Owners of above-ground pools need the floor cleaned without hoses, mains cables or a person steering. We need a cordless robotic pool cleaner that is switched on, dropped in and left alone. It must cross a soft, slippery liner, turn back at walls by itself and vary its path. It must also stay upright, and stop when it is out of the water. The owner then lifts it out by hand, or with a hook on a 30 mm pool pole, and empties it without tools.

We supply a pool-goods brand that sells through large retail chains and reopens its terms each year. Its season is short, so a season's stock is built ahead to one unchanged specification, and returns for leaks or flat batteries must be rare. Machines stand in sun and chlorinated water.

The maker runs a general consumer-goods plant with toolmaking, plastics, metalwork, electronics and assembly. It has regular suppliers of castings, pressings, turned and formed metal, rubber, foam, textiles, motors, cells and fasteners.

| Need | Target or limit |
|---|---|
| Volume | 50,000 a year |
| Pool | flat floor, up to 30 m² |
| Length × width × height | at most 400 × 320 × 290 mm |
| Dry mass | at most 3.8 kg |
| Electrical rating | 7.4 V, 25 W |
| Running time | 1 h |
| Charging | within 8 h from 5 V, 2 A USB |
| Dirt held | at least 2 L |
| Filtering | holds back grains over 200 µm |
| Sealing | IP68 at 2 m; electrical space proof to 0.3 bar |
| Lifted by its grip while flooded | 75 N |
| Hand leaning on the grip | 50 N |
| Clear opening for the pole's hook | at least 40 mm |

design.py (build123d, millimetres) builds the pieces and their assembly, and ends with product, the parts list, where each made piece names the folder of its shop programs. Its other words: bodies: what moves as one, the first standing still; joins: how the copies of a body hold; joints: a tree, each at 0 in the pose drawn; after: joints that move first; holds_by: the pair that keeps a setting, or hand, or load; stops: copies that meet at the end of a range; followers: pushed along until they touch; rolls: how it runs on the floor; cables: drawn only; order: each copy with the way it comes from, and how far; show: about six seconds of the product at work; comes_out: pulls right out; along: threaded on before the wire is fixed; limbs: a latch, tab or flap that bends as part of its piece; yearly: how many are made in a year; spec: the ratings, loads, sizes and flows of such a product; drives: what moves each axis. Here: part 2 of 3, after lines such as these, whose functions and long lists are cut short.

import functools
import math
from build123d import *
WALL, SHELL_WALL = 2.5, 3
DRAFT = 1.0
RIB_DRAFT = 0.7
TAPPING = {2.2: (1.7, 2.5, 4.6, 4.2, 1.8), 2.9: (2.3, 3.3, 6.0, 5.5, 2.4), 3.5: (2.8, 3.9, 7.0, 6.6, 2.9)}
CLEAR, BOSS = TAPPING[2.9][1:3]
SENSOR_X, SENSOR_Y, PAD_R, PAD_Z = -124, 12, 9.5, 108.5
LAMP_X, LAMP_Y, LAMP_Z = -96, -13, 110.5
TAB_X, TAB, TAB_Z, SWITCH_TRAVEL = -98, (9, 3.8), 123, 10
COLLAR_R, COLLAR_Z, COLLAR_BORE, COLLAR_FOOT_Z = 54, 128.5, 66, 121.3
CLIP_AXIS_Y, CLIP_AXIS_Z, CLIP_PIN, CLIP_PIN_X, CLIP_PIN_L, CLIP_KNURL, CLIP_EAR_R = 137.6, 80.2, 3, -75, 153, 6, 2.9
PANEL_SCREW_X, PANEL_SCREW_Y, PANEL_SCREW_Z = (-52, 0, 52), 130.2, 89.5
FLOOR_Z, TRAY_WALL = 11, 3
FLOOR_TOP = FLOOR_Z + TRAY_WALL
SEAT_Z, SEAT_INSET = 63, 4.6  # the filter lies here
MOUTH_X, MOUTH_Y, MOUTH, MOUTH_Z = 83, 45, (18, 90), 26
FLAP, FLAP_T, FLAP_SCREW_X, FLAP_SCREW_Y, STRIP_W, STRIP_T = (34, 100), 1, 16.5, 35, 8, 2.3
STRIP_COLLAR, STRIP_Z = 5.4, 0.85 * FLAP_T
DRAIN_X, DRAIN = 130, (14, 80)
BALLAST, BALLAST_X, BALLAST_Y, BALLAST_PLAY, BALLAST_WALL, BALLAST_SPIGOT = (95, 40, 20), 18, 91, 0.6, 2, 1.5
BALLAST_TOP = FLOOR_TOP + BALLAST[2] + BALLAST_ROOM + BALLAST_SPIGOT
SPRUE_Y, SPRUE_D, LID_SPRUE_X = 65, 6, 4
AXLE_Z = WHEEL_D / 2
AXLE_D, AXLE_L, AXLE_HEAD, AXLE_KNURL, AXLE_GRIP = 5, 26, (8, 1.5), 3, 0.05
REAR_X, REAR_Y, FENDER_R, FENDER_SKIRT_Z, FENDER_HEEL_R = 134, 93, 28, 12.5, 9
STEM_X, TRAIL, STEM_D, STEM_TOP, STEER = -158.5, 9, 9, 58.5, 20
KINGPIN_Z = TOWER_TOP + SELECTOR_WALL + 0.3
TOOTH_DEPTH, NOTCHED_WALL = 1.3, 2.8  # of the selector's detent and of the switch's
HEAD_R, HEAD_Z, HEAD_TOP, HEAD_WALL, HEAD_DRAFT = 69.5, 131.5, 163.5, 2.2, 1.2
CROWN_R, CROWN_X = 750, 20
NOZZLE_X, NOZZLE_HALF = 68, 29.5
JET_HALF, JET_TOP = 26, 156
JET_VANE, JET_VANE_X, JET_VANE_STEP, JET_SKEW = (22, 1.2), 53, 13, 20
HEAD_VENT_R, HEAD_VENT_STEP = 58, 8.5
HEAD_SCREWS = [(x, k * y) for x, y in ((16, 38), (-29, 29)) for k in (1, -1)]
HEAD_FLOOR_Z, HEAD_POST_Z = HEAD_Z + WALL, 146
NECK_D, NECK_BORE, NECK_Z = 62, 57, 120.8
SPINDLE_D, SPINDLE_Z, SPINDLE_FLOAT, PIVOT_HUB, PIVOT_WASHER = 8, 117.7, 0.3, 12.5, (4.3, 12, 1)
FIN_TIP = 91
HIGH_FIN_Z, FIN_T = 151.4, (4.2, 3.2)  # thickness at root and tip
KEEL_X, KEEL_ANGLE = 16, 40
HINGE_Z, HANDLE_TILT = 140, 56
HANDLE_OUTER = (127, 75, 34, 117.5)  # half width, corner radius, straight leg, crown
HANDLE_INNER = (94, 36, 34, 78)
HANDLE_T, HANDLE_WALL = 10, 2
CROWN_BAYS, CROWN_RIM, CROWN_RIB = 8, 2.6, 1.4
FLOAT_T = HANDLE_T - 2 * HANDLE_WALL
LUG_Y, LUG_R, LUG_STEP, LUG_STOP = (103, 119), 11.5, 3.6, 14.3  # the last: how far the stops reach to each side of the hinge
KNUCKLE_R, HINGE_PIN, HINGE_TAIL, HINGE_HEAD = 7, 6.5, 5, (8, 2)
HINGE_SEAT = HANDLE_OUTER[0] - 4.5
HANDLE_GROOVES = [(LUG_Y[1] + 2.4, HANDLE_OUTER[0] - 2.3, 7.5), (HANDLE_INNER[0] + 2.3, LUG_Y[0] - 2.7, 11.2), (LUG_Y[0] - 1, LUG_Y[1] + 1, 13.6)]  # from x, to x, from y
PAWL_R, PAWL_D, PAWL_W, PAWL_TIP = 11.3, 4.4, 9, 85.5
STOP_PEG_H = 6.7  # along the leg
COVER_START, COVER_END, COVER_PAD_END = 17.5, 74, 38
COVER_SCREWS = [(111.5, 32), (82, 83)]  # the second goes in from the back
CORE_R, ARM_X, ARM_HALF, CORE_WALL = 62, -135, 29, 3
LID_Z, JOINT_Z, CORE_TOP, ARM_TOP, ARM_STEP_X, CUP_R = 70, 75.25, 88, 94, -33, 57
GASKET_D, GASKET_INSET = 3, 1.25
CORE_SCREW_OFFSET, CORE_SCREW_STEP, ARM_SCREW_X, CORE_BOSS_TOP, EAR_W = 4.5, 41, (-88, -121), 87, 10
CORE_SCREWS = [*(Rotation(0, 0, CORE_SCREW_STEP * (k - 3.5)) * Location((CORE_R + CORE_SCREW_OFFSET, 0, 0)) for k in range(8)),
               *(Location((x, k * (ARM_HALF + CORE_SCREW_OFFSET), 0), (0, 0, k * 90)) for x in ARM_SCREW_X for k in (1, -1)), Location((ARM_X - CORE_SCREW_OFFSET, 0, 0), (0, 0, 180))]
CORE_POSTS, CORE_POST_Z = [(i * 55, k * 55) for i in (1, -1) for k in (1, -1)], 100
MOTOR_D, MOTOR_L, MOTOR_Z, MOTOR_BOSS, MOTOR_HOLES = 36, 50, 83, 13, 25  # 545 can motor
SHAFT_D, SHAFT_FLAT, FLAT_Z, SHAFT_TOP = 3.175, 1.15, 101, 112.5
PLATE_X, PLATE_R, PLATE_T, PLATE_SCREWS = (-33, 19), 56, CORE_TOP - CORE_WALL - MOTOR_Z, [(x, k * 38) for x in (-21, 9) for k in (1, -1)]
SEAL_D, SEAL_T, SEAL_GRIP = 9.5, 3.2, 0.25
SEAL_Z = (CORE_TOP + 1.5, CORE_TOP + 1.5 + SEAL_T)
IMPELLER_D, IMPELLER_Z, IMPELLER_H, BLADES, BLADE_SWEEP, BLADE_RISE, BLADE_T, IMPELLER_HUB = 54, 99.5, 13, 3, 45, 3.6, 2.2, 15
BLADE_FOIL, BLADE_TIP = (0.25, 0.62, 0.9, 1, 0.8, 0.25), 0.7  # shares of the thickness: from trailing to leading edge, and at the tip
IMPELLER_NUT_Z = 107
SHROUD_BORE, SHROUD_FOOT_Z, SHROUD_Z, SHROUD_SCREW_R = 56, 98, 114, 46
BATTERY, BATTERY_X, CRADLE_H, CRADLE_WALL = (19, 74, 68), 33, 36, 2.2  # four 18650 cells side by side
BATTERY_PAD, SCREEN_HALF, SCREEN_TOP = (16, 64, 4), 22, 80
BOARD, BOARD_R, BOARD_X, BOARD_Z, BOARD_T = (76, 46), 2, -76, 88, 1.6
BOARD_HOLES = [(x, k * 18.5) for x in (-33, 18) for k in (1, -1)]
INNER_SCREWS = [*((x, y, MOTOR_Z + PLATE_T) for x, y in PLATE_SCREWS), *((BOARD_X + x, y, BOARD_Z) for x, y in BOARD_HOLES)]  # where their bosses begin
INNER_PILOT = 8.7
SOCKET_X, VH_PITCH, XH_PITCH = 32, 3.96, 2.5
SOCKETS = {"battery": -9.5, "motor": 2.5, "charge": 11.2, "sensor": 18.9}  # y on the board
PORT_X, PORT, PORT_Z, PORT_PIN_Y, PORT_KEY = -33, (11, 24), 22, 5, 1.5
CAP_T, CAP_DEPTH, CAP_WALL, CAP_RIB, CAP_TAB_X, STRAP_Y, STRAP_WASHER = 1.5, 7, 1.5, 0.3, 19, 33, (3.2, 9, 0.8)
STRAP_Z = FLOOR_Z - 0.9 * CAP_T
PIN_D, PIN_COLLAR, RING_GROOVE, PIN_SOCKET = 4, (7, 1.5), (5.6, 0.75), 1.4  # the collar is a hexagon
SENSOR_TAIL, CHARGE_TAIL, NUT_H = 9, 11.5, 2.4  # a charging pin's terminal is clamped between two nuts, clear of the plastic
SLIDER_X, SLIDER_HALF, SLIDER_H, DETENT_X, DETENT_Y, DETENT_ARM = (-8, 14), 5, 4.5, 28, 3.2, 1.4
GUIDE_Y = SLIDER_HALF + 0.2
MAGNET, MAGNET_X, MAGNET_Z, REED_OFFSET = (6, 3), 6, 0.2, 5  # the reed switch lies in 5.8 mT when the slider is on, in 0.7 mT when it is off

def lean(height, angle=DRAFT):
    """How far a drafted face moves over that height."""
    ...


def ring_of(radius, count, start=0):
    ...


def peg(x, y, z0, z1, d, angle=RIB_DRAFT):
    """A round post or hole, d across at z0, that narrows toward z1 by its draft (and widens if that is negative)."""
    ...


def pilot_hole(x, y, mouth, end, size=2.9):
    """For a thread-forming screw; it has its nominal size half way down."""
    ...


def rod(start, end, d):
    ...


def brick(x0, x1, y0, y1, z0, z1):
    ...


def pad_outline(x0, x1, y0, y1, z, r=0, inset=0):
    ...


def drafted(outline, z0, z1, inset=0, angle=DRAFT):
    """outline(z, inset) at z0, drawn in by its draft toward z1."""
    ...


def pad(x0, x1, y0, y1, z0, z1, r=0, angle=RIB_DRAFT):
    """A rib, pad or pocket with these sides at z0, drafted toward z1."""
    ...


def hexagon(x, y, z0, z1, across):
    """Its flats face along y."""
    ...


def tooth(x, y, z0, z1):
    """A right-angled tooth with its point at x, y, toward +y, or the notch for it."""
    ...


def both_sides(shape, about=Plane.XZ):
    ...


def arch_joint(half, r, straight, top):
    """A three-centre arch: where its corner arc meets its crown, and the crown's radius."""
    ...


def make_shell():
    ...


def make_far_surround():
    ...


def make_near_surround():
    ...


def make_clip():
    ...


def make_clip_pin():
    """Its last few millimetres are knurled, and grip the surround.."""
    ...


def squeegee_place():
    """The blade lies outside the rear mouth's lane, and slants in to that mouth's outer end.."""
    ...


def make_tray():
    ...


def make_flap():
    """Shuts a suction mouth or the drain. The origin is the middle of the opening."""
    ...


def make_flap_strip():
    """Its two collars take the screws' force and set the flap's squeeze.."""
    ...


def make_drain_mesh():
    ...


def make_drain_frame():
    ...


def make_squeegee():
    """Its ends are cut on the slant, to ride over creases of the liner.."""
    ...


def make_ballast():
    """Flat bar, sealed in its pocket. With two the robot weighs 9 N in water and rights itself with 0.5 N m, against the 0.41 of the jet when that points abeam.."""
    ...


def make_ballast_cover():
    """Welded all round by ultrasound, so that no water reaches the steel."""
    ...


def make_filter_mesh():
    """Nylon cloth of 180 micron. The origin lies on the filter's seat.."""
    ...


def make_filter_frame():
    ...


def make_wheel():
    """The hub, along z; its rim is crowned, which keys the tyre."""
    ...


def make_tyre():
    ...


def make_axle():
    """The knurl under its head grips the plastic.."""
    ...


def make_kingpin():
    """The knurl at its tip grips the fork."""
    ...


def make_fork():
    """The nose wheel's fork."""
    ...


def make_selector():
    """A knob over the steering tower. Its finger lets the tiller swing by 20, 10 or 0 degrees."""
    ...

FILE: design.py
# ---- Swivel head and handle

def head_plan(z, inset=0.0):
    """A circle drawn out to the flat of the nozzle."""
    touch = math.atan2(NOZZLE_HALF, NOZZLE_X) + math.acos(HEAD_R / math.hypot(NOZZLE_X, NOZZLE_HALF))
    r, x = HEAD_R - inset, NOZZLE_X - inset
    start, corner = (r * math.cos(touch), r * math.sin(touch)), (x, (r - x * math.cos(touch)) / math.sin(touch))
    with BuildSketch(Plane.XY.offset(z)) as outline:
        with BuildLine():
            Polyline((start[0], -start[1]), (x, -corner[1]), corner, start)
            ThreePointArc(start, (-r, 0), (start[0], -start[1]))
        make_face()
    return outline.sketch


def crown(drop=0.0):
    """All that lies under the head's domed top, or that far below it."""
    return Solid.make_sphere(CROWN_R - drop, Plane((CROWN_X, 0, HEAD_TOP - CROWN_R), x_dir=(0, 0, -1), z_dir=(1, 0, 0)))


def crescent(inset=0.0):
    """One of the two openings in the cover through which the inner head shows."""
    r, rear = HEAD_R - 3.4 - inset, NOZZLE_X - 4.5 - inset
    tip, touch = ring_of(r, 1, 155.5 - 1.2 * inset)[0], ring_of(r, 1, 42)[0]
    inner = [(x, y + 1.3 * inset) for x, y in ((-57.5, 25), (-48, 27), (-33, 41.5), (-15, 49.5), (6, 49), (29, 39), (48, 29.5), (rear, 27))]
    with BuildSketch(Plane.XY.offset(HEAD_POST_Z)) as outline:
        with BuildLine():
            ThreePointArc(touch, (0, r), tip)
            Polyline(tip, *inner[:2])
            Spline(*inner[1:])
            Polyline(inner[-1], (rear, 28.5 - inset / 2), touch)
        make_face()
    return Solid.extrude(outline.sketch.face(), (0, 0, HEAD_TOP + 1 - HEAD_POST_Z))


def fin(corners, z, droop):
    """A pointed plate on the head's -y side, thinner toward its tip; its underside sinks by droop toward the root."""
    with BuildPart() as plate:
        with BuildSketch(Plane.XY.offset(z - 1)):
            Polygon(*corners, align=None)
        extrude(amount=FIN_T[0] + 2, taper=DRAFT)
        with BuildSketch(Plane.YZ):
            Polygon((-FIN_TIP - 1, z), (-59, z - droop), (-59, z - droop + FIN_T[0]), (-FIN_TIP - 1, z + FIN_T[1]), align=None)
        extrude(amount=40, both=True, mode=Mode.INTERSECT)
    return plate.part


def fin_keel():
    """Trims the underside of the high fin's tip to a keel, so that a rising peg turns the parked head aside.."""
    flare, low = lean(FIN_T[0] + 1, KEEL_ANGLE), HIGH_FIN_Z - 1
    sections = [Wire.make_polygon([(KEEL_X - half, y, low), (KEEL_X + half, y, low), (KEEL_X + half + flare, y, HIGH_FIN_Z + FIN_T[0]), (KEEL_X - half - flare, y, HIGH_FIN_Z + FIN_T[0])])
                for y, half in ((-FIN_TIP - 1, 0.05), (4 - PAWL_TIP, 0.2), (-HEAD_R, 22), (-58, 35))]
    return Solid.make_loft(sections, ruled=True).translate((0, 0, 0.7))


def make_head_cover():
    tilt = math.radians(HANDLE_TILT)
    catch = -PAWL_R * math.sin(tilt) - (PAWL_W - PAWL_D) / 2 * math.cos(tilt) - PAWL_D / 2 - 0.1
    with BuildPart() as cover:
        add(drafted(head_plan, HEAD_Z, HEAD_TOP + 1, 0, HEAD_DRAFT))
        add(crown(), mode=Mode.INTERSECT)
        fillet(cover.faces().filter_by(GeomType.SPHERE)[0].edges(), 1.5)
        # The low fin waits at the handle's pawl while the robot runs; the high fin stops at the upright handle's peg
        add([fin([(-30, -60), (catch - 8.5, -1.5 - PAWL_TIP), (catch - 3, -FIN_TIP), (catch - 0.1, -FIN_TIP), (catch, 2 - PAWL_TIP), (-1, -66)], HEAD_Z, 0),
             fin([(-11, -65), (KEEL_X - 3.5, 0.5 - PAWL_TIP), (KEEL_X - 2, -FIN_TIP), (KEEL_X + 2, -FIN_TIP), (KEEL_X + 3.5, -1.5 - PAWL_TIP), (20, -63)], HIGH_FIN_Z, 0.3) & fin_keel()])
        add(drafted(head_plan, HEAD_Z - 1, HEAD_TOP, HEAD_WALL, HEAD_DRAFT) & crown(HEAD_WALL), mode=Mode.SUBTRACT)
        add([peg(x, y, HEAD_POST_Z, HEAD_TOP, BOSS, -RIB_DRAFT) & crown(1) for x, y in HEAD_SCREWS])
        vents = [peg(*ring_of(HEAD_VENT_R, 1, 180 + k * HEAD_VENT_STEP)[0], JET_TOP - 1, HEAD_TOP, 2, 0) for k in range(-2, 3)]
        add([*both_sides(crescent()), *vents, pad(NOZZLE_X - 5, NOZZLE_X + 5, -JET_HALF - 0.3, JET_HALF + 0.3, HEAD_Z - 1, JET_TOP),
             *(pilot_hole(x, y, HEAD_POST_Z, HEAD_TOP) & crown(HEAD_WALL) for x, y in HEAD_SCREWS)], mode=Mode.SUBTRACT)
    return cover.part


def duct(z, inset=0.0):
    """The way from the neck to the nozzle, in plan."""
    with BuildSketch(Plane.XY.offset(z)) as outline:
        Circle(NECK_BORE / 2 + 2 - inset)
        with Locations((40, 0)):
            Rectangle(80, 2 * (JET_HALF - inset))
    return outline.sketch


def make_inner_head():
    """The duct that turns the pump's flow toward the nozzle; two raised fields of its roof fill the cover's crescents."""
    under, roof = HEAD_WALL + 0.05, 1.8
    with BuildPart() as inner:
        add(drafted(head_plan, HEAD_POST_Z, HEAD_TOP, HEAD_WALL + 0.9, 0) & crown(under))
        add(crown(under + roof), mode=Mode.SUBTRACT)
        add(both_sides((crescent(0.3) & crown(0.4)) - crown(under + 1)))
        wall = drafted(duct, HEAD_FLOOR_Z, HEAD_TOP, -1.5, -RIB_DRAFT) - drafted(duct, HEAD_FLOOR_Z - 1, HEAD_TOP + 1, 0, RIB_DRAFT)
        add(list(((wall & crown(under + 1)) & drafted(head_plan, HEAD_Z, HEAD_TOP, HEAD_WALL + 1.2, -RIB_DRAFT)).solids()))
        # Three skewed vanes guard the nozzle and throw the jet off centre: that alone gives the head 0.05 N m against 0.02 of friction
        vane = pad(-JET_VANE[0] / 2, JET_VANE[0] / 2, -JET_VANE[1] / 2, JET_VANE[1] / 2, HEAD_FLOOR_Z + 0.3, HEAD_TOP, 0.5, -RIB_DRAFT).rotate(Axis.Z, -JET_SKEW)
        add([vane.translate((JET_VANE_X, k * JET_VANE_STEP, 0)) & crown(under + 1) for k in (-1, 0, 1)])
        # Ways for the cover's bosses, and for air to its vents
        add([*(peg(x, y, HEAD_POST_Z, HEAD_TOP, BOSS + 0.7, 0) for x, y in HEAD_SCREWS), pad(-80, 5 - HEAD_VENT_R, -21, 21, HEAD_POST_Z, HEAD_TOP, 3, 0)], mode=Mode.SUBTRACT)
    return inner.part


def make_head_base():
    """The head's floor and neck. Three vanes over the neck carry the spindle on which the head turns.."""
    with BuildPart() as base:
        extrude(head_plan(HEAD_Z, HEAD_WALL + 0.35), amount=WALL, dir=(0, 0, 1))
        add([brick(NOZZLE_X - 5, NOZZLE_X - 0.1, -JET_HALF, JET_HALF, HEAD_Z, HEAD_FLOOR_Z), peg(0, 0, HEAD_Z + 1, NECK_Z, NECK_D),
             *(peg(x, y, HEAD_Z + 1, HEAD_POST_Z, 10.6, DRAFT) for x, y in HEAD_SCREWS)])
        add([peg(0, 0, NECK_Z - 1, HEAD_FLOOR_Z + 1, NECK_BORE + 0.5, DRAFT), *(peg(x, y, HEAD_Z - 1, HEAD_POST_Z - WALL, 6.6, DRAFT) for x, y in HEAD_SCREWS),
             *(peg(x, y, HEAD_Z, HEAD_POST_Z, CLEAR, 0) for x, y in HEAD_SCREWS)], mode=Mode.SUBTRACT)
        add([*(pad(4, NECK_BORE / 2 + 1.5, -1.2, 1.2, HEAD_Z, HEAD_Z + 8).rotate(Axis.Z, 120 * k) for k in range(3)),
             peg(0, 0, HEAD_Z, HEAD_Z + 8, PIVOT_HUB), peg(0, 0, HEAD_Z, SPINDLE_Z, SPINDLE_D, 0.5)])
        chamfer(base.faces().sort_by(Axis.Z)[0].edges(), 0.4)
        add([pilot_hole(0, 0, SPINDLE_Z, HEAD_Z, 3.5), peg(0, 0, HEAD_Z + 9, HEAD_Z + WALL, PIVOT_HUB - 4.6)], mode=Mode.SUBTRACT)
    return base.part


def make_slip_ring():
    """Flanged bush that floats between collar and neck."""
    bore, seat, foot, top = NECK_D / 2 + 0.22, COLLAR_BORE / 2 - 0.28, COLLAR_FOOT_Z + 0.3 - COLLAR_Z, HEAD_Z - COLLAR_Z - 0.4
    with BuildPart() as ring:
        with BuildSketch(Plane.XZ):
            Polygon((bore, foot), (seat - 0.4, foot), (seat - 0.06, foot + 0.8), (seat, 0), (37.5, 0), (37.5, top), (bore + 0.6, top), (bore + 0.09, top - 0.5), align=None)
        revolve(axis=Axis.Z)
    return ring.part


def arch(size, z, inset=0.0, foot=0.0):
    half, r, straight, top = size
    half, r, top = half - inset, r - inset, top - inset
    (x, y), crown_r = arch_joint(half, r, straight, top)
    with BuildSketch(Plane.XY.offset(z)) as outline:
        with BuildLine():
            Polyline((half, straight), (half, foot), (-half, foot), (-half, straight))
            RadiusArc((-half, straight), (-x, y), r)
            RadiusArc((-x, y), (x, y), crown_r)
            RadiusArc((x, y), (half, straight), r)
        make_face()
    return outline.sketch


def band(z0, z1, inset=0.0, angle=DRAFT):
    """The handle's arch, drawn in by inset at z0 and drafted toward z1."""
    outer = drafted(lambda z, d: arch(HANDLE_OUTER, z, d), z0, z1, inset, angle)
    return outer - drafted(lambda z, d: arch(HANDLE_INNER, z, -d, -1), z0, z1, inset, angle)


def leg_pocket(z0, z1, inset, angle=DRAFT):
    """The room for the float in the +x leg."""
    more = inset - HANDLE_WALL
    return (band(z0, z1, inset, angle) & pad(COVER_END + more, 140, COVER_START + more, 130, z0, z1, 0, angle)).solid()


def knuckle_bores(end):
    """For the tail, the shank and the head of the pin in the +x leg."""
    return [rod((x, 0, 0), (end, 0, 0), d) for x, d in ((LUG_Y[0] - 5, HINGE_TAIL + 0.2), (LUG_Y[1] - 1, HINGE_PIN + 0.2), (HINGE_SEAT, HINGE_HEAD[0] + 0.6))]


def pawl(y, end, along, across):
    """A flat peg that reaches from the +x leg toward the head, with its sizes along the leg and across the band."""
    with BuildPart() as tooth:
        with BuildSketch(Plane.YZ.offset(PAWL_TIP)):
            with Locations((y, 0)):
                SlotOverall(max(along, across), min(along, across), rotation=90 if across > along else 0)
        extrude(amount=end - PAWL_TIP)
        upper, lower = both_sides(pad(PAWL_TIP, end, y - along / 2, y + along / 2, 0, across, angle=DRAFT), Plane.XY)
        add(upper + lower, mode=Mode.INTERSECT)
    return tooth.part


def make_handle():
    half, (inner, outer) = HANDLE_T / 2, (HANDLE_INNER[0], HANDLE_OUTER[0])
    slot = (LUG_Y[0] - 0.4, LUG_Y[1] + 0.4)
    floor, disc = HANDLE_WALL - half, LUG_Y[0] - 4
    with BuildPart() as handle:
        add([band(0, half), band(0, -half)])
        fillet([edge for k in (0, -1) for edge in handle.faces().sort_by(Axis.Z)[k].edges() if edge.center().Y > 1], 1.2)
        # Two knuckles and the fork between them, less the tongue that meets the lug's shoulders
        knuckles = [rod((slot[1] - 1, 0, 0), (outer, 0, 0), 2 * KNUCKLE_R), rod((disc, 0, 0), (slot[0], 0, 0), 2 * LUG_R - 2)]
        add([copy for shape in knuckles for copy in both_sides(shape, Plane.YZ)])
        fork = pad(*slot, -20, LUG_R + 0.7, 0, 12, angle=-DRAFT) - pad(LUG_Y[1] - LUG_STEP + 0.4, outer, KNUCKLE_R + 0.4, 20, 0, 12, angle=DRAFT)
        flanks = [pad(inner - 1, disc, -20, PAWL_R - PAWL_D / 2, 0, 12, angle=-DRAFT), pad(outer, outer + 2, -20, KNUCKLE_R + 1, 0, 12, angle=-DRAFT)]
        cuts = [*(copy for shape in (fork, *flanks) for copy in both_sides(shape, Plane.XY)), *knuckle_bores(outer + 1),
                *(pad(x0, x1, y0, COVER_START - 1.6, half + 1, floor, 0.8, DRAFT) for x0, x1, y0 in HANDLE_GROOVES), leg_pocket(half + 1, floor, HANDLE_WALL)]
        add([copy for shape in cuts for copy in both_sides(shape, Plane.YZ)], mode=Mode.SUBTRACT)
        # The stop peg above the hinge stands on edge, higher than the high fin; the pawl below the hinge lies flat on its web
        pegs = [pawl(PAWL_R + (STOP_PEG_H - PAWL_D) / 2, inner + 1, STOP_PEG_H, PAWL_D), pawl(-PAWL_R, disc + 2, PAWL_D, PAWL_W), brick(inner, disc + 2, -PAWL_R, -5, -1.2, 1.2)]
        add([copy for shape in pegs for copy in both_sides(shape, Plane.YZ)])
        # The crown is open at the back, where it catches the water
        bay = (2 * (COVER_END - HANDLE_WALL) + CROWN_RIB) / CROWN_BAYS
        bays = [pad(bay * k + CROWN_RIB / 2, bay * (k + 1) - CROWN_RIB / 2, 40, 130, -half - 1, -floor) for k in range(-CROWN_BAYS // 2, CROWN_BAYS // 2)]
        add(list(band(-half - 1, -floor, CROWN_RIM).intersect(Compound(bays)).solids()), mode=Mode.SUBTRACT)
        (x, y), (clear, boss) = COVER_SCREWS[0], TAPPING[2.2][1:3]
        add(both_sides(peg(x, y, -floor, floor - 1, boss, -RIB_DRAFT), Plane.YZ))
        add([*both_sides(pilot_hole(x, y, -floor, floor - 0.4, 2.2), Plane.YZ), *both_sides(peg(*COVER_SCREWS[1], -half, 0, clear, 0), Plane.YZ)], mode=Mode.SUBTRACT)
    return handle.part


def make_near_leg_cover():
    half, (clear, boss, head) = HANDLE_T / 2, TAPPING[2.2][1:4]
    under, (x, y) = half - HANDLE_WALL, COVER_SCREWS[0]
    with BuildPart() as cover:
        add(leg_pocket(under, half, HANDLE_WALL + 0.35, 0))
        add([pad(x - 9, x + 9, COVER_START + 0.6, COVER_PAD_END, half - 1, half + 2.2, 1, 3),
             *(pad(x + k * 10.4, x + k * 12.2, COVER_START + 0.6, COVER_PAD_END + 3, half - 1, half + 1.5, 0.5, 3) for k in (1, -1)),
             peg(*COVER_SCREWS[1], -under, half - 1, boss, -RIB_DRAFT)])
        add([pad(x - 7, x + 7, COVER_START + 2.6, COVER_PAD_END - 2, under - 1, half + 0.2, 1, 3) - peg(x, y, under - 1, half + 1, head + 3, 0), peg(x, y, half + 0.2, half + 3, head + 0.4, 0),
             peg(x, y, 0, half + 1, clear, 0), pilot_hole(*COVER_SCREWS[1], -under, under + 0.4, 2.2)], mode=Mode.SUBTRACT)
    return cover.part


def make_far_leg_cover():
    with BuildPart() as cover:
        add(make_near_leg_cover().mirror(Plane.YZ))
    return cover.part


def make_float():
    """Closed-cell foam that raises the handle when the robot stands still.."""
    with BuildPart() as foam:
        add(band(-FLOAT_T / 2, FLOAT_T / 2, HANDLE_WALL, 0))
        add(brick(COVER_SCREWS[1][0] + 2.3, 140, COVER_SCREWS[0][1] + 2.3, 130, -FLOAT_T, FLOAT_T), mode=Mode.INTERSECT)
    return foam.part


def make_handle_pin():
    """Fluted pin with a thinner tail that is split and barbed, along x from under its head. The slit also lets the air out of the shell."""
    r, tail, (head, height), barb = HINGE_PIN / 2, HINGE_TAIL / 2, HINGE_HEAD, 0.5
    shank, grip = HINGE_SEAT - LUG_Y[0], HINGE_SEAT - LUG_Y[0] + 4.2
    with BuildPart() as pin:
        with BuildSketch():
            Polygon((-height, 0), (grip, 0), (grip, tail), (shank, tail), (shank, r), (0, r), (0, head / 2), (-height, head / 2), align=None)
        revolve(axis=Axis.X)
        # Each barb is half of the tail's round, set out from the slit: pressed together they fit the bore
        with BuildSketch(Plane.YZ.offset(grip)):
            SlotCenterToCenter(2 * barb, HINGE_TAIL)
        extrude(amount=3.5)
        chamfer(pin.faces().sort_by(Axis.X)[-1].edges(), 0.9, 2.7, reference=pin.faces().sort_by(Axis.X)[-1])
        add([*(pad(1.5, grip - 12.5, -0.9, 0.9, k * 0.9, k * 4, 0.5, -DRAFT) for k in (1, -1)),
             *(pad(grip - 11, grip + 5, -0.7, 0.7, 0, k * 4, 0.6, -RIB_DRAFT) for k in (1, -1))], mode=Mode.SUBTRACT)
    return pin.part


# ---- Sealed core and pump

def core_plan(z, inset=0.0):
    """A keyhole: the round motor chamber and the arm that reaches under the switch."""
    with BuildSketch(Plane.XY.offset(z)) as outline:
        Circle(CORE_R - inset)
        with Locations(((ARM_X + inset) / 2, 0)):
            Rectangle(-ARM_X - inset, 2 * (ARM_HALF - inset))
        corners = outline.vertices().filter_by_position(Axis.X, ARM_X - 20, -1).group_by(Axis.X)
        fillet(corners[0], 13 - inset)
        fillet(corners[1], 13 + inset)
    return outline.sketch


def terminal_posts(place, rise=0):
    """They keep a ring terminal from turning with its nut. Where it stands off the wall, a web ties them under it."""
    x, y, root = 6.2, 2.4, rise + 0.5 - CORE_WALL
    web = [pad(x - 0.7, x + 0.7, -y, y, root, 0.2 - CORE_WALL)] if rise else []
    return [shape.moved(place) for shape in both_sides(peg(x, y, root, -CORE_WALL - 2, 1.8)) + web]


def core_ear(z0, z1):
    """About one of the lid's screws: a round-ended lug as wide at its root as at the screw."""
    half = EAR_W / 2
    return peg(0, 0, z0, z1, EAR_W).fuse(pad(-CORE_SCREW_OFFSET - 1, 0, -half, half, z0, z1))


def make_core_housing():
    under, arm_under, flange = CORE_TOP - CORE_WALL, ARM_TOP - CORE_WALL, JOINT_Z + CORE_WALL
    guide = (TAB_X + SLIDER_X[0] - SWITCH_TRAVEL, TAB_X + DETENT_X + 4)
    with BuildPart() as housing:
        add(drafted(core_plan, JOINT_Z, ARM_TOP))
        add(pad(ARM_STEP_X, 80, -80, 80, CORE_TOP, ARM_TOP + 1, angle=-3), mode=Mode.SUBTRACT)
        add(drafted(core_plan, JOINT_Z, flange, -2.4, 2))
        # Bosses for the lid's screws, and hollow posts by which the core hangs under the shell; their sockets centre the impeller in its shroud
        webs = [pad(CORE_R - 1.5, math.hypot(x, y) - 4.5, -1.2, 1.2, JOINT_Z, CORE_TOP - 1).rotate(Axis.Z, math.degrees(math.atan2(y, x))) for x, y in CORE_POSTS]
        # Each boss stands on an ear of the flange, and a web ties it to the wall over its whole height
        boss = peg(0, 0, JOINT_Z, CORE_BOSS_TOP, BOSS + 0.6).fuse(pad(-CORE_SCREW_OFFSET - 2, 0, -1.6, 1.6, JOINT_Z, CORE_BOSS_TOP - 0.5), core_ear(JOINT_Z, flange))
        add([*(boss.moved(place) for place in CORE_SCREWS), *webs, *(peg(x, y, JOINT_Z, CORE_POST_Z + 2, 12.6) for x, y in CORE_POSTS)])
        add(drafted(core_plan, JOINT_Z - 1, arm_under, CORE_WALL) - pad(ARM_STEP_X - CORE_WALL, 80, -80, 80, under, ARM_TOP, angle=-3), mode=Mode.SUBTRACT)
        # Seal boss, with humps over the motor's pilot and screws; blind bosses for motor plate and board; sockets for the sensor pins; the slider's guides and end stops
        seal_top, motor_screws = SEAL_Z[1] + SEAL_T + 0.8, ring_of(MOTOR_HOLES / 2, 2, 90)
        add([peg(0, 0, under + 1, seal_top, SEAL_D + 5.5), peg(0, 0, under + 1, CORE_TOP + 2.3, MOTOR_BOSS + 5.5), *(peg(x, y, under + 1, CORE_TOP + 2.3, 11.5) for x, y in motor_screws),
             *both_sides(peg(SENSOR_X, SENSOR_Y, ARM_TOP - 1, ARM_TOP + PIN_SOCKET, PIN_COLLAR[0] + 4.5)), *(post for place in TERMINALS[:2] for post in terminal_posts(place)),
             *(peg(x, y, z, roof + 1, BOSS, -RIB_DRAFT) + peg(x, y, roof + 1, z + INNER_PILOT + 1.8, BOSS + 0.3) for (x, y, z), roof in zip(INNER_SCREWS, [under] * 4 + [arm_under] * 4)),
             *both_sides(pad(guide[0] - 1, guide[1], GUIDE_Y, GUIDE_Y + NOTCHED_WALL, ARM_TOP - 1, ARM_TOP + 4)),
             pad(guide[0] - 2, guide[0], -GUIDE_Y - NOTCHED_WALL, GUIDE_Y + NOTCHED_WALL, ARM_TOP - 1, ARM_TOP + 4),
             pad(TAB_X + SLIDER_X[1], TAB_X + SLIDER_X[1] + 2.5, -1.8, 1.8, ARM_TOP - 1, ARM_TOP + 4)])
        holes = [peg(0, 0, SEAL_Z[0], 100, SEAL_D - SEAL_GRIP, 0), peg(0, 0, seal_top - 0.7, seal_top, SEAL_D - SEAL_GRIP, -30), peg(0, 0, under - 1, 100, SHAFT_D + 1.3, 0),
                 peg(0, 0, under - 1, CORE_TOP - 0.3, MOTOR_BOSS + 0.15, 0), peg(0, 0, under - 0.1, under + 0.5, MOTOR_BOSS + 1.2, 45), *(peg(x, y, under - 1, CORE_TOP - 0.2, 6.6) for x, y in motor_screws),
                 *(pilot_hole(x, y, z, z + INNER_PILOT) for x, y, z in INNER_SCREWS),
                 *(peg(x, y, z, z + 2, TAPPING[3.5][2] + 0.4, -flare) for x, y in CORE_POSTS for z, flare in ((CORE_POST_Z, DRAFT), (CORE_POST_Z + 1.2, 35))),
                 *(pilot_hole(0, 0, JOINT_Z, CORE_BOSS_TOP).moved(place) for place in CORE_SCREWS), *both_sides(hexagon(SENSOR_X, SENSOR_Y, ARM_TOP, ARM_TOP + 2, PIN_COLLAR[0] + 0.25)),
                 *(peg(x, y, JOINT_Z - 1, CORE_POST_Z - 3, 8.4) for x, y in CORE_POSTS), *(peg(x, y, JOINT_Z, CORE_POST_Z, TAPPING[3.5][1], 0) for x, y in CORE_POSTS),
                 *both_sides(peg(SENSOR_X, SENSOR_Y, arm_under - 1, ARM_TOP, 3.2, 0)), *both_sides(peg(SENSOR_X, SENSOR_Y, ARM_TOP - RING_GROOVE[1], ARM_TOP + 1, RING_GROOVE[0], 0)),
                 peg(LAMP_X, LAMP_Y, arm_under - 1, ARM_TOP + 1, 3.1, 0),
                 *(notch for x in (0, SWITCH_TRAVEL) for notch in both_sides(tooth(TAB_X + DETENT_X - x, GUIDE_Y + TOOTH_DEPTH, ARM_TOP, ARM_TOP + 5)))]
        add(holes, mode=Mode.SUBTRACT)
    return housing.part


def port(z0, z1, grow=0.0, angle=RIB_DRAFT, x=PORT_X):
    """The charging port in plan. It stands off the middle of its pins, so that the plug goes in one way round only."""
    return pad(x - PORT[0] / 2 - grow, x + PORT[0] / 2 + grow, PORT_KEY - PORT[1] / 2 - grow, PORT_KEY + PORT[1] / 2 + grow, z0, z1, PORT[0] / 2 + grow - 0.5, angle)


def nail_dish(grow=0.0):
    return peg(PORT_X + CAP_TAB_X + 2, PORT_KEY, FLOOR_Z - 0.5 + bool(grow), FLOOR_Z + 2 + grow, 18 + 3 * grow, 45)

def make_core_lid():
    top, floor = LID_Z + 3, FLOOR_Z + CORE_WALL
    width, length = BATTERY[0] / 2 + 0.25, BATTERY[1] / 2 + 0.25
    with BuildPart() as lid:
        add(drafted(core_plan, LID_Z, JOINT_Z, -2.5))
        add([core_ear(LID_Z, JOINT_Z).moved(place) for place in CORE_SCREWS])
        # The gasket's groove lies between the rim, which bears on the housing, and the pilot lip that enters it
        extrude(core_plan(top, GASKET_INSET - 1.9), amount=4, dir=(0, 0, 1), mode=Mode.SUBTRACT)
        add(drafted(core_plan, top - 1, JOINT_Z + 2.3, GASKET_INSET + 1.9) - drafted(core_plan, JOINT_Z + 3, top - 2, 4.8))
        add(peg(0, 0, LID_Z + 1, FLOOR_Z, 2 * CUP_R, DRAFT))
        fillet(lid.faces().sort_by(Axis.Z)[0].edges(), 3)
        add(peg(0, 0, top + 1, floor, 2 * CUP_R - 5.6, DRAFT + 0.1), mode=Mode.SUBTRACT)
        # The battery stands between four ribs and a wall, whose middle rises along the motor's whole can as a heat screen
        wall = pad(BATTERY_X - width - 2.7, BATTERY_X - width, -CUP_R, CUP_R, floor - 1, SCREEN_TOP, angle=0.55)
        add(wall & pad(0, CUP_R, -SCREEN_HALF, SCREEN_HALF, floor, SCREEN_TOP + 1))
        cradle = [wall & brick(0, CUP_R, -CUP_R, CUP_R, floor - 1, floor + CRADLE_H),
                  *both_sides(pad(BATTERY_X + width, CUP_R, 15, 15 + CRADLE_WALL, floor - 1, floor + CRADLE_H)),
                  *both_sides(pad(BATTERY_X - CRADLE_WALL / 2, BATTERY_X + CRADLE_WALL / 2, length, CUP_R, floor - 1, floor + CRADLE_H))]
        add([rib & peg(0, 0, LID_Z, FLOOR_Z, 2 * CUP_R - 3, DRAFT) for rib in cradle])
        # The charging port with sockets for its pins; a dish for the fingernail under the cap's tab; a blind boss and a spigot for its strap; the stub of the sprue
        add([port(floor - 1, PORT_Z + CORE_WALL, WALL), *(post for place in TERMINALS[2:] for post in terminal_posts(place, NUT_H)), nail_dish(CORE_WALL - 0.4),
             peg(PORT_X, STRAP_Y, floor - 1, STRAP_Z + INNER_PILOT + WALL + 1, BOSS + 0.3), peg(PORT_X, STRAP_Y, FLOOR_Z + 1, STRAP_Z, STRIP_COLLAR), peg(LID_SPRUE_X, 0, FLOOR_Z + 1, STRAP_Z, SPRUE_D, 2)])
        add([port(FLOOR_Z - 1, PORT_Z - PIN_SOCKET), nail_dish(), pilot_hole(PORT_X, STRAP_Y, STRAP_Z, STRAP_Z + INNER_PILOT + 1),
             *both_sides(hexagon(PORT_X, PORT_PIN_Y, PORT_Z - 2, PORT_Z, PIN_COLLAR[0] + 0.25)),
             *both_sides(peg(PORT_X, PORT_PIN_Y, PORT_Z, PORT_Z + 4, 3.2, 0)), *both_sides(peg(PORT_X, PORT_PIN_Y, PORT_Z - 1, PORT_Z + RING_GROOVE[1], RING_GROOVE[0], 0)),
             *(peg(0, 0, LID_Z, JOINT_Z, CLEAR, 0).moved(place) for place in CORE_SCREWS)], mode=Mode.SUBTRACT)
    return lid.part


def make_core_gasket():
    """A round cord of 50 Shore A, squeezed by a quarter: 1.2 N for each mm, 50 N a screw."""
    r = GASKET_D / 2
    with BuildPart() as gasket:
        with BuildSketch():
            add(core_plan(0, GASKET_INSET - r))
            add(core_plan(0, GASKET_INSET + r), mode=Mode.SUBTRACT)
        extrude(amount=r, both=True)
        fillet(gasket.edges().filter_by(Axis.Z, reverse=True), r - 0.1)
    return gasket.part


def make_motor_plate():
    """Mount and heat spreader. It lies with heat paste on the motor's face and on 52 square cm of the housing's roof, which the pump's inflow cools:
    of the motor's 7 W of loss it takes two thirds, and the can stays about 32 K over the water."""
    with BuildPart() as plate:
        with BuildSketch() as outline:
            Circle(PLATE_R)
            add(pad_outline(*PLATE_X, -2 * PLATE_R, 2 * PLATE_R, 0), mode=Mode.INTERSECT)
            fillet(outline.vertices(), 4)
            Circle(MOTOR_BOSS / 2 + 0.1, mode=Mode.SUBTRACT)
            with Locations(*PLATE_SCREWS, *ring_of(MOTOR_HOLES / 2, 2, 90)):
                Circle(CLEAR / 2, mode=Mode.SUBTRACT)
        extrude(amount=PLATE_T)
    return plate.part


def make_shroud():
    """The tube round the impeller, and on three spokes the hub in which the head turns. The flow lifts the head with 7.5 N, which a washer passes to the hub's underside.
    The origin lies on the flange's top."""
    r, foot = SHROUD_BORE / 2, SHROUD_FOOT_Z - SHROUD_Z
    thrust, top, recess = SPINDLE_Z + SPINDLE_FLOAT - SHROUD_Z, HEAD_Z - SHROUD_Z, PIVOT_WASHER[1] + 1.2
    with BuildPart() as shroud:
        with BuildSketch(Plane.XZ) as section:
            Polygon((r + 0.2, foot), (r + 2.4, foot), (r + 2.6, -WALL), (41, -WALL), (41, 0), (37.95, 0), (37.94, 0.9), (37.5, 1.5), (36.4, 1.5), (36.3, 0), (r, 0), align=None)
            fillet(section.vertices().group_by(Axis.Y)[0].sort_by(Axis.X)[0], 1.6)
        revolve(axis=Axis.Z)
        with BuildSketch():
            with PolarLocations(SHROUD_SCREW_R - 2, 3):
                SlotCenterToCenter(4, 9)
            with PolarLocations(SHROUD_SCREW_R, 3):
                Circle(CLEAR / 2, mode=Mode.SUBTRACT)
        extrude(amount=-WALL)
        with BuildSketch(Plane.XZ):
            Polygon((4, 0), (r + 7, 0), (r + 6, 3), (r - 1, 5.5), (4, top - 4), align=None)
        spoke = extrude(amount=2, both=True, mode=Mode.PRIVATE) & pad(0, r + 8, -1.2, 1.2, 0, top)
        add([*(spoke.rotate(Axis.Z, 120 * k) for k in range(3)), peg(0, 0, 0, thrust + 2, recess + 3.6), peg(0, 0, thrust, top, PIVOT_HUB + 0.3)])
        add([peg(0, 0, -1, thrust, recess), peg(0, 0, top, thrust - 1, SPINDLE_D + 0.2, 0.5), peg(0, 0, top, top - 0.5, SPINDLE_D + 1, 45)], mode=Mode.SUBTRACT)
    return shroud.part


def blade(r0, r1, floor=None):
    """A screw blade between two radii, with a foil's section that thins to both edges and to the tip; with a floor, all between that and the blade's middle. Turning left, it lifts the water."""
    sections = []
    for k, share in enumerate(BLADE_FOIL):
        along, root = k / (len(BLADE_FOIL) - 1), BLADE_T * share / 2
        z, tip = (IMPELLER_H + BLADE_RISE) / 2 - BLADE_RISE * along, max(root * BLADE_TIP, BLADE_T * min(BLADE_FOIL) / 2)
        corners = [(r0, z - root), (r1, z - tip), (r1, z + tip), (r0, z + root)] if floor is None else [(r0, floor), (r1, floor), (r1, z), (r0, z)]
        sections.append(Wire.make_polygon([(r, 0, height) for r, height in corners]).rotate(Axis.Z, BLADE_SWEEP * along))
    return Solid.make_loft(sections)


def make_impeller():
    hub, seat, flat = IMPELLER_HUB / 2, IMPELLER_NUT_Z - IMPELLER_Z, FLAT_Z - IMPELLER_Z
    with BuildPart() as impeller:
        with BuildSketch(Plane.XZ):
            Polygon((0, flat), (3.6, flat), (3.7, seat - 2), (hub - 2, seat - 2), (hub - 1.9, 0), (hub, 0), (hub - 0.15, IMPELLER_H), (hub - 1.9, IMPELLER_H), (hub - 2, seat), (0, seat), align=None)
        revolve(axis=Axis.Z)
        add([blade(hub - 1, IMPELLER_D / 2).rotate(Axis.Z, k * 360 / BLADES) for k in range(BLADES)])
        with BuildSketch():
            Circle(SHAFT_D / 2 + 0.03)
            with Locations((SHAFT_FLAT + 1.03, 0)):
                Rectangle(2, 4, mode=Mode.SUBTRACT)
        extrude(amount=IMPELLER_H, mode=Mode.SUBTRACT)
    return impeller.part


def make_slider():
    """Switch slider: the tab, and two springy arms with the detents. It is moulded round its magnet. The origin is under the tab."""
    with BuildPart() as slider:
        add([pad(*SLIDER_X, -SLIDER_HALF, SLIDER_HALF, 0, SLIDER_H, 0.8), pad(-TAB[0] / 2, TAB[0] / 2, -TAB[1] / 2, TAB[1] / 2, SLIDER_H - 1, TAB_Z - ARM_TOP, 0.8)])
        fillet(slider.faces().sort_by(Axis.Z)[-1].edges(), 0.4)
        # The teeth press against each other, so that the slider can't yaw out of its notches; they hold with about 8 N
        arm = pad(SLIDER_X[1] - 1, DETENT_X + 2.6, DETENT_Y, DETENT_Y + DETENT_ARM, 0.5, SLIDER_H - 0.5)
        add(both_sides(arm + tooth(DETENT_X, GUIDE_Y + TOOTH_DEPTH, 0.5, SLIDER_H - 1)))
        add([make_magnet().translate((MAGNET_X, 0, MAGNET_Z)), peg(MAGNET_X, 0, 0, MAGNET_Z, MAGNET[0] - 1, 0),
             pad(SLIDER_X[0] + 1.8, MAGNET_X - 4.6, 1.8 - SLIDER_HALF, SLIDER_HALF - 1.8, -1, 2.7, 0.5)], mode=Mode.SUBTRACT)
    return slider.part


def make_light_pipe():
    """The origin is the shoulder that stands on the core."""
    top = LAMP_Z - ARM_TOP
    with BuildPart() as pipe:
        with BuildSketch(Plane.XZ):
            Polygon((0, -4), (1.2, -4), (1.5, -3.5), (1.5, 0), (2, 0), (2.15, top - 1.6), (3.2, top - 1.5), (3.1, top - 0.3), (2, top), (0, top), align=None)
        revolve(axis=Axis.Z)
    return pipe.part


SENSOR_PIN_L, CHARGE_PIN_L = PAD_Z + 1 - ARM_TOP, 8.5


def contact_pin(length, tail):
    """A solid pin through the core's wall: contact, hexagon collar over an O-ring, M3 tail. A socket in the wall holds the collar while the nut is tightened. The origin is under the collar."""
    r, (collar, thick) = PIN_D / 2, PIN_COLLAR
    with BuildPart() as pin:
        with BuildSketch(Plane.XZ):
            Polygon((0, -tail), (1.2, -tail), (1.5, 0.3 - tail), (1.5, 0), (r, 0), (r, length - 0.8), (r - 0.8, length), (0, length), align=None)
        revolve(axis=Axis.Z)
        add(hexagon(0, 0, 0, thick, collar))
    return pin.part


def make_sensor_pin():
    return contact_pin(SENSOR_PIN_L, SENSOR_TAIL)


def make_charging_pin():
    return contact_pin(CHARGE_PIN_L, CHARGE_TAIL)


def make_port_cap():
    """Hollow silicone plug that seals on two thin ribs, with a beaded pull tab and a strap; the origin is in the mouth of the port."""
    with BuildPart() as cap:
        add([port(0, CAP_DEPTH, -0.3, x=0), *(port(z, z + 1, CAP_RIB - lean(z + 1, RIB_DRAFT), 20, x=0) for z in (2.5, CAP_DEPTH - 1.5))])
        add(port(CAP_DEPTH + 1, 0, -0.3 - CAP_WALL, x=0), mode=Mode.SUBTRACT)
        with BuildSketch():
            with Locations((0, PORT_KEY)):
                RectangleRounded(PORT[0] + 5, PORT[1] + 5, 7)
            with Locations((CAP_TAB_X / 2, PORT_KEY)):
                RectangleRounded(CAP_TAB_X, 10, 3)
            with Locations((0, STRAP_Y / 2)):
                Rectangle(6, STRAP_Y)
            with Locations((0, STRAP_Y)):
                Circle(STRAP_WASHER[1] / 2 + 1)
                Circle(STRIP_COLLAR / 2, mode=Mode.SUBTRACT)
        extrude(amount=-CAP_T)
        add(pad(CAP_TAB_X - 3, CAP_TAB_X - 0.8, PORT_KEY - 3.5, PORT_KEY + 3.5, -1, -CAP_T - 1.2, 1, 10))
    return cap.part


def make_battery_pad():
    with BuildPart() as foam:
        with BuildSketch():
            RectangleRounded(*BATTERY_PAD[:2], 4)
        extrude(amount=BATTERY_PAD[2])
    return foam.part


def make_board():
    with BuildPart() as board:
        with BuildSketch():
            RectangleRounded(*BOARD, BOARD_R)
            with Locations(*BOARD_HOLES):
                Circle(1.6, mode=Mode.SUBTRACT)
            for name, pins in (("battery", 3), ("motor", 2)):  # JST VH
                with Locations((SOCKET_X, SOCKETS[name])), GridLocations(0, VH_PITCH, 1, pins):
                    Circle(0.85, mode=Mode.SUBTRACT)
        extrude(amount=BOARD_T)
    return board.part


# ---- Bought parts

def make_motor():
    """545 can motor: two M3 holes 25 apart in its face, which is at z = 0; two solder tags at the back."""
    with BuildPart() as motor:
        Cylinder(MOTOR_D / 2, MOTOR_L, align=(Align.CENTER, Align.CENTER, Align.MAX))
        fillet(motor.edges().filter_by(GeomType.CIRCLE), 1.2)
        add([peg(0, 0, 0, 4.5, MOTOR_BOSS, 0), peg(0, 0, -MOTOR_L, -MOTOR_L - 3.5, 10, 0), *both_sides(brick(-2, 2, 13, 13.6, -MOTOR_L, -MOTOR_L - 6))])
        add([peg(0, 0, 5, -MOTOR_L - 2.1, SHAFT_D + 0.05, 0), peg(0, 0, -7.9, -MOTOR_L + 7.9, 24, 0), *(peg(x, y, 0, -5, 3, 0) for x, y in ring_of(MOTOR_HOLES / 2, 2, 90))], mode=Mode.SUBTRACT)
    return motor.part


def make_motor_rotor():
    """Armature and stainless shaft, with a flat for the impeller and an M3 end."""
    with BuildPart() as rotor:
        add([peg(0, 0, -MOTOR_L - 2, IMPELLER_NUT_Z - 0.3 - MOTOR_Z, SHAFT_D, 0), peg(0, 0, 0, SHAFT_TOP - MOTOR_Z, 3, 0), peg(0, 0, -8, -MOTOR_L + 8, 23, 0)])
        add(brick(SHAFT_FLAT, 3, -3, 3, FLAT_Z - MOTOR_Z, SHAFT_TOP), mode=Mode.SUBTRACT)
    return rotor.part


def make_shaft_seal():
    """Spring-loaded lip seal, 1/8 x 3/8 x 1/8 inch."""
    r, lip = SEAL_D / 2, SHAFT_D / 2
    with BuildPart() as seal:
        with BuildSketch(Plane.XZ):
            Polygon((lip + 0.5, 0), (r, 0), (r, SEAL_T), (r - 1, SEAL_T), (r - 1, 1), (lip + 1.2, 1), (lip + 1.2, SEAL_T - 0.3), (lip + 0.3, SEAL_T - 0.3), (lip, SEAL_T - 0.9), (lip, SEAL_T - 1.3), align=None)
        revolve(axis=Axis.Z)
    return seal.part


def make_battery():
    with BuildPart() as pack:
        with BuildSketch():
            SlotOverall(BATTERY[1], BATTERY[0], rotation=90)
        extrude(amount=BATTERY[2])
        fillet(pack.edges().filter_by(Axis.Z, reverse=True), 1)
    return pack.part


def make_socket(depth, width, height):
    """A shrouded header; the slot in one wall takes the plug's key."""
    with BuildPart() as socket:
        Box(depth, width, height, align=(Align.CENTER, Align.CENTER, Align.MIN))
        add([brick(0.7 - depth / 2, depth / 2 - 0.7, 0.7 - width / 2, width / 2 - 0.7, 2, height), brick(0, depth, -1, 1, 2, height)], mode=Mode.SUBTRACT)
    return socket.part


def make_plug(depth, width, height):
    x, y = depth / 2 - 0.68, width / 2 - 0.68
    with BuildPart() as plug:
        add([brick(-x, x, -y, y, 2, height + 3), brick(0, depth / 2, -0.9, 0.9, 2, height + 3)])
    return plug.part


def make_ring_terminal():
    with BuildPart() as terminal:
        with BuildSketch():
            Circle(3)
            with Locations((4.5, 0)):
                Rectangle(9, 2.6)
            Circle(1.6, mode=Mode.SUBTRACT)
        extrude(amount=0.6)
        add(rod((5, 0, 1.3), (9, 0, 1.3), 2.4))
    return terminal.part


def make_screw(d, length, head, height, point):
    """Pan head with a cross recess; point is the length of the tapered tip."""
    with BuildPart() as screw:
        with BuildSketch(Plane.XZ):
            with BuildLine():
                Polyline((0.33 * head, height), (0, height), (0, -length), (max(d / 2 - point / 2, 0.2), -length), (d / 2, point - length), (d / 2, 0), (head / 2, 0), (head / 2, 0.55 * height))
                RadiusArc((head / 2, 0.55 * height), (0.33 * head, height), -0.25 * head)
            make_face()
        revolve(axis=Axis.Z)
        with BuildSketch(Plane.XY.offset(height)):
            Rectangle(0.55 * head, 0.12 * head)
            Rectangle(0.12 * head, 0.55 * head)
        extrude(amount=-0.5 * height, mode=Mode.SUBTRACT)
    return screw.part


def make_tapping(d, length):
    return make_screw(d, length, *TAPPING[d][3:], 0.8 * d)


def make_nut(insert=True):
    """M3, plain or with a nylon insert."""
    with BuildPart() as nut:
        with BuildSketch():
            RegularPolygon(2.75, 6, major_radius=False)
        extrude(amount=NUT_H)
        if insert:
            add(peg(0, 0, NUT_H, 4, 5.2, 14))
        Hole(1.5)
    return nut.part


def make_washer(bore, outside, thickness):
    with BuildPart() as washer:
        Cylinder(outside / 2, thickness, align=(Align.CENTER, Align.CENTER, Align.MIN))
        Hole(bore / 2)
    return washer.part


def make_o_ring():
    with BuildPart() as ring:
        Torus(2, 0.5)
    return ring.part


def make_magnet():
    """Hard ferrite, which pool water doesn't rust; magnetised along its axis."""
    with BuildPart() as magnet:
        Cylinder(MAGNET[0] / 2, MAGNET[1], align=(Align.CENTER, Align.CENTER, Align.MIN))
        chamfer(magnet.edges().filter_by(GeomType.CIRCLE), 0.5)
    return magnet.part


# ---- Places

UP = (180, 0, 0)  # turns a screw or pin so that it points upward
HALF_TURN = Location((0, 0, 0), (0, 0, 180))
HANDLE_AT = Location((0, 0, HINGE_Z), (0, HANDLE_TILT, 0)) * Location(Plane((0, 0, 0), x_dir=(0, -1, 0), z_dir=(-1, 0, 0)))
BOARD_AT = Location((BOARD_X, 0, BOARD_Z), UP)
MOUTHS = [turn * Location((MOUTH_X, -MOUTH_Y, MOUTH_Z)) for turn in (HALF_TURN, Location())]
DRAIN_AT = Location((DRAIN_X, 0, FLOOR_Z), (0, 180, 0))
FLAPS = [*MOUTHS, DRAIN_AT]
WHEELS = [Location((x, y, AXLE_Z), (turn, 0, 0)) for x, y, turn in ((STEM_X + TRAIL, 0, 90), (REAR_X, -REAR_Y, -90), (REAR_X, REAR_Y, 90))]  # the rear axles have their heads inside the tray
SENSORS = [Location((SENSOR_X, k * SENSOR_Y, ARM_TOP)) for k in (-1, 1)]
CHARGERS = [Location((PORT_X, k * PORT_PIN_Y, PORT_Z), UP) for k in (-1, 1)]
PINS = SENSORS + CHARGERS
TERMINAL_SEATS = SENSORS + [place * Location((0, 0, -NUT_H)) for place in CHARGERS]
TERMINALS = [place * Rotation(0, 0, turn) for place, turn in zip(TERMINAL_SEATS, (70, 250, 90, 145))]
SOCKET_AT = {name: BOARD_AT * Location((SOCKET_X, y, BOARD_T)) for name, y in SOCKETS.items()}
CONNECTORS = {"battery": (8.5, 11.8, 9), "motor": (8.5, 7.9, 9), "charge": (5.75, 7.4, 7), "sensor": (4.5, 5.9, 6)}  # JST VH 3, VH 2, XH 2, PH 2: depth, width, height

if __name__ == "__main__":
    clip, clip_pin, flap, strip, squeegee, ballast = make_clip(), make_clip_pin(), make_flap(), make_flap_strip(), make_squeegee(), make_ballast()
    wheel, tyre, axle, foam, hinge_pin = make_wheel(), make_tyre(), make_axle(), make_float(), make_handle_pin()
    seal, sensor_pin, charging_pin, o_ring, terminal, nut = make_shaft_seal(), make_sensor_pin(), make_charging_pin(), make_o_ring(), make_ring_terminal(), make_nut()
    screw, long_screw, cover_screw, seal_nut = make_tapping(2.9, 9.5), make_tapping(2.9, 13), make_tapping(2.2, 8), make_nut(insert=False)
    post_screw, lid_screw, motor_screw, ballast_cover = make_tapping(3.5, 13), make_tapping(2.9, 16), make_screw(3, 6, 5.6, 2.4, 0.4), make_ballast_cover()
    assembly = Compound(children=[
        Location() * make_tray(),  # Tray-1
        *[place * flap for place in FLAPS],  # Flap
        *[place * Location((FLAP_SCREW_X, 0, STRIP_Z)) * strip for place in FLAPS],  # Flap strip
        Location((DRAIN_X, 0, FLOOR_TOP)) * make_drain_frame(),  # Drain frame-1
        Location((DRAIN_X, 0, FLOOR_TOP)) * make_drain_mesh(),  # Drain mesh-1
        *[turn * squeegee_place() * squeegee for turn in (HALF_TURN, Location())],  # Squeegee
        *[Location((BALLAST_X, k * BALLAST_Y, FLOOR_TOP)) * ballast for k in (-1, 1)],  # Ballast plate
        *[Location((BALLAST_X, k * BALLAST_Y, BALLAST_TOP)) * ballast_cover for k in (-1, 1)],  # Ballast cover
        *[place * Location((FLAP_SCREW_X, k * FLAP_SCREW_Y, STRIP_Z + STRIP_T)) * screw for place in MOUTHS for k in (-1, 1)],  # Flap screw
        *[DRAIN_AT * Location((FLAP_SCREW_X, k * FLAP_SCREW_Y, STRIP_Z + STRIP_T)) * long_screw for k in (-1, 1)],  # Drain screw
        Location((STEM_X, 0, 0)) * make_fork(),  # Fork-1
        Location((STEM_X, 0, 0)) * make_selector(),  # Selector-1
        Location((STEM_X, 0, KINGPIN_Z)) * make_kingpin(),  # Kingpin-1
        *[place * wheel for place in WHEELS],  # Wheel
        *[place * tyre for place in WHEELS],  # Tyre
        *[place * Location((0, 0, AXLE_L / 2 + seat)) * axle for place, seat in zip(WHEELS, (0.03, 0.58, 0.58))],  # Axle
        Location((0, 0, SEAT_Z)) * make_filter_frame(),  # Filter frame-1
        Location((0, 0, SEAT_Z)) * make_filter_mesh(),  # Filter mesh-1
        Location() * make_shell(),  # Shell-1
        Location() * make_near_surround(),  # Near surround-1
        Location() * make_far_surround(),  # Far surround-1
        *[place * clip for place in (HALF_TURN, Location())],  # Clip
        *[Location((CLIP_PIN_X, k * CLIP_AXIS_Y, CLIP_AXIS_Z)) * clip_pin for k in (-1, 1)],  # Clip pin
        *[place * Location((x, PANEL_SCREW_Y, PANEL_SCREW_Z), (90, 0, 0)) * screw for place in (HALF_TURN, Location()) for x in PANEL_SCREW_X],  # Surround screw
        Location((0, 0, COLLAR_Z)) * make_slip_ring(),  # Slip ring-1
        Location() * make_head_cover(),  # Head cover-1
        Location() * make_inner_head(),  # Inner head-1
        Location() * make_head_base(),  # Head base-1
        *[Location((x, y, HEAD_POST_Z - WALL), UP) * screw for x, y in HEAD_SCREWS],  # Head screw
        Location((0, 0, SPINDLE_Z), UP) * make_washer(*PIVOT_WASHER),  # Pivot washer-1
        Location((0, 0, SPINDLE_Z - PIVOT_WASHER[2]), UP) * post_screw,  # Pivot screw-1
        HANDLE_AT * make_handle(),  # Handle-1
        HANDLE_AT * make_near_leg_cover(),  # Near leg cover-1
        HANDLE_AT * make_far_leg_cover(),  # Far leg cover-1
        *[HANDLE_AT * Rotation(0, turn, 0) * foam for turn in (0, 180)],  # Float
        *[HANDLE_AT * Location((k * x, y, z), (turn, 0, 0)) * cover_screw for (x, y), z, turn in zip(COVER_SCREWS, (HANDLE_T / 2 + 0.2, -HANDLE_T / 2), (0, 180)) for k in (1, -1)],  # Handle screw
        *[HANDLE_AT * Rotation(0, turn, 0) * Location((-HINGE_SEAT, 0, 0)) * hinge_pin for turn in (180, 0)],  # Handle pin
        Location((0, 0, SHROUD_Z)) * make_shroud(),  # Shroud-1
        *[Location((x, y, SHROUD_Z - WALL), UP) * screw for x, y in ring_of(SHROUD_SCREW_R, 3)],  # Shroud screw
        Location() * make_core_housing(),  # Core housing-1
        *[Location((x, y, CORE_POST_Z - 3), UP) * post_screw for x, y in CORE_POSTS],  # Post screw
        *[Location((0, 0, z)) * seal for z in SEAL_Z],  # Shaft seal
        Location((0, 0, MOTOR_Z)) * make_motor(),  # Motor-1
        Location((0, 0, MOTOR_Z)) * make_motor_rotor(),  # Motor rotor-1
        Location((0, 0, MOTOR_Z)) * make_motor_plate(),  # Motor plate-1
        *[Location((x, y, MOTOR_Z + PLATE_T)) * motor_screw for x, y in ring_of(MOTOR_HOLES / 2, 2, 90)],  # Motor screw
        *[Location((x, y, MOTOR_Z), UP) * screw for x, y in PLATE_SCREWS],  # Plate screw
        Location((0, 0, IMPELLER_Z)) * make_impeller(),  # Impeller-1
        Location((0, 0, IMPELLER_NUT_Z)) * nut,  # Impeller nut-1
        BOARD_AT * make_board(),  # Board-1
        *[BOARD_AT * Location((x, y, BOARD_T)) * screw for x, y in BOARD_HOLES],  # Board screw
        SOCKET_AT["battery"] * make_socket(*CONNECTORS["battery"]),  # Battery socket-1
        SOCKET_AT["battery"] * make_plug(*CONNECTORS["battery"]),  # Battery plug-1
        SOCKET_AT["motor"] * make_socket(*CONNECTORS["motor"]),  # Motor socket-1
        SOCKET_AT["motor"] * make_plug(*CONNECTORS["motor"]),  # Motor plug-1
        SOCKET_AT["charge"] * make_socket(*CONNECTORS["charge"]),  # Charge socket-1
        SOCKET_AT["charge"] * make_plug(*CONNECTORS["charge"]),  # Charge plug-1
        SOCKET_AT["sensor"] * make_socket(*CONNECTORS["sensor"]),  # Signal socket-1
        SOCKET_AT["sensor"] * make_plug(*CONNECTORS["sensor"]),  # Signal plug-1
        *[place * sensor_pin for place in SENSORS],  # Sensor pin
        *[place * charging_pin for place in CHARGERS],  # Charging pin
        *[place * Location((0, 0, -RING_GROOVE[1] / 2)) * o_ring for place in PINS],  # Pin seal
        *[place * Location((0, 0, -CORE_WALL), UP) * seal_nut for place in CHARGERS],  # Seal nut
        *[place * Location((0, 0, -CORE_WALL), UP) * terminal for place in TERMINALS],  # Ring terminal
        *[place * Location((0, 0, -CORE_WALL - 0.6), UP) * nut for place in TERMINAL_SEATS],  # Pin nut
        Location((LAMP_X, LAMP_Y, ARM_TOP)) * make_light_pipe(),  # Light pipe-1
        Location((TAB_X, 0, ARM_TOP)) * make_slider(),  # Slider-1
        Location((TAB_X + MAGNET_X, 0, ARM_TOP + MAGNET_Z)) * make_magnet(),  # Magnet-1
        Location() * make_core_lid(),  # Core lid-1
        Location((0, 0, (LID_Z + 3 + JOINT_Z) / 2)) * make_core_gasket(),  # Core gasket-1
        *[place * Location((0, 0, LID_Z), UP) * lid_screw for place in CORE_SCREWS],  # Lid screw
        Location((BATTERY_X, 0, FLOOR_Z + CORE_WALL)) * make_battery(),  # Battery-1
        Location((BATTERY_X, 0, FLOOR_Z + CORE_WALL + BATTERY[2])) * make_battery_pad(),  # Battery pad-1
        Location((PORT_X, 0, FLOOR_Z)) * make_port_cap(),  # Port cap-1
        Location((PORT_X, STRAP_Y, STRAP_Z), UP) * make_washer(*STRAP_WASHER),  # Strap washer-1
        Location((PORT_X, STRAP_Y, STRAP_Z - STRAP_WASHER[2]), UP) * screw,  # Strap screw-1
    ])


# ---- The product

LIGHT, DARK, TEAL, BLACK = "#b3bfca plastic", "#3d566e plastic", "#0b4d60 plastic", "#22303c plastic"
STEEL = "stainless steel"
ABOVE, BELOW = [0, 0, 1], [0, 0, -1]


def made(name, material, finish, **more):
    return {name: {"folder": name.lower().replace(" ", "_"), "material": material, "finish": finish, **more}}


def copies(name, count, first=1):
    return [f"{name}-{k}" for k in range(first, first + count)]


def put(names, way, travel=30, **more):
    return {"put": [names] if isinstance(names, str) else names, "from": way, "travel": travel, **more}


def moulded_over(insert, piece, soft=False):
    return [{"put": [insert]}, {"put": [piece], "in_place": "poured"} if soft else put(piece, ABOVE)]  # it is injected round the insert


def screws(size, *names):
    return {name: {"bought": f"TAPPING {size}", "finish": STEEL, "material": "stainless steel 316"} for name in names}


def lead(d, colour, *points):
    return {"d": d, "finish": f"{colour} rubber", "through": [["top", list(spot), list(way)] for spot, way in points]}


def plug_end(name, side):
    """Where a core enters its plug."""
    height = CONNECTORS[name][2] + 3
    return (BOARD_X + SOCKET_X, side - SOCKETS[name], BOARD_Z - BOARD_T - height), ABOVE


def terminal_end(place):
    mouth = place * Location((9, 0, -CORE_WALL - 1.3))
    return tuple(mouth.position), tuple(mouth.x_axis.direction)


HANDLE_FRONT = list(HANDLE_AT.z_axis.direction)
HANDLE_BACK = [-v for v in HANDLE_FRONT]
MOTOR = "DC motor 545, 7.4 V 25 W 3500 rpm, long stainless shaft, with thermal cut-out"
TAG_Z = MOTOR_Z - MOTOR_L - 4
SENSOR_THREAD, CHARGE_THREAD = ([{"male": True, "d": 3, "pitch": 0.5, "from": [0, 0, -0.8], "to": [0, 0, -tail]}] for tail in (SENSOR_TAIL, CHARGE_TAIL))
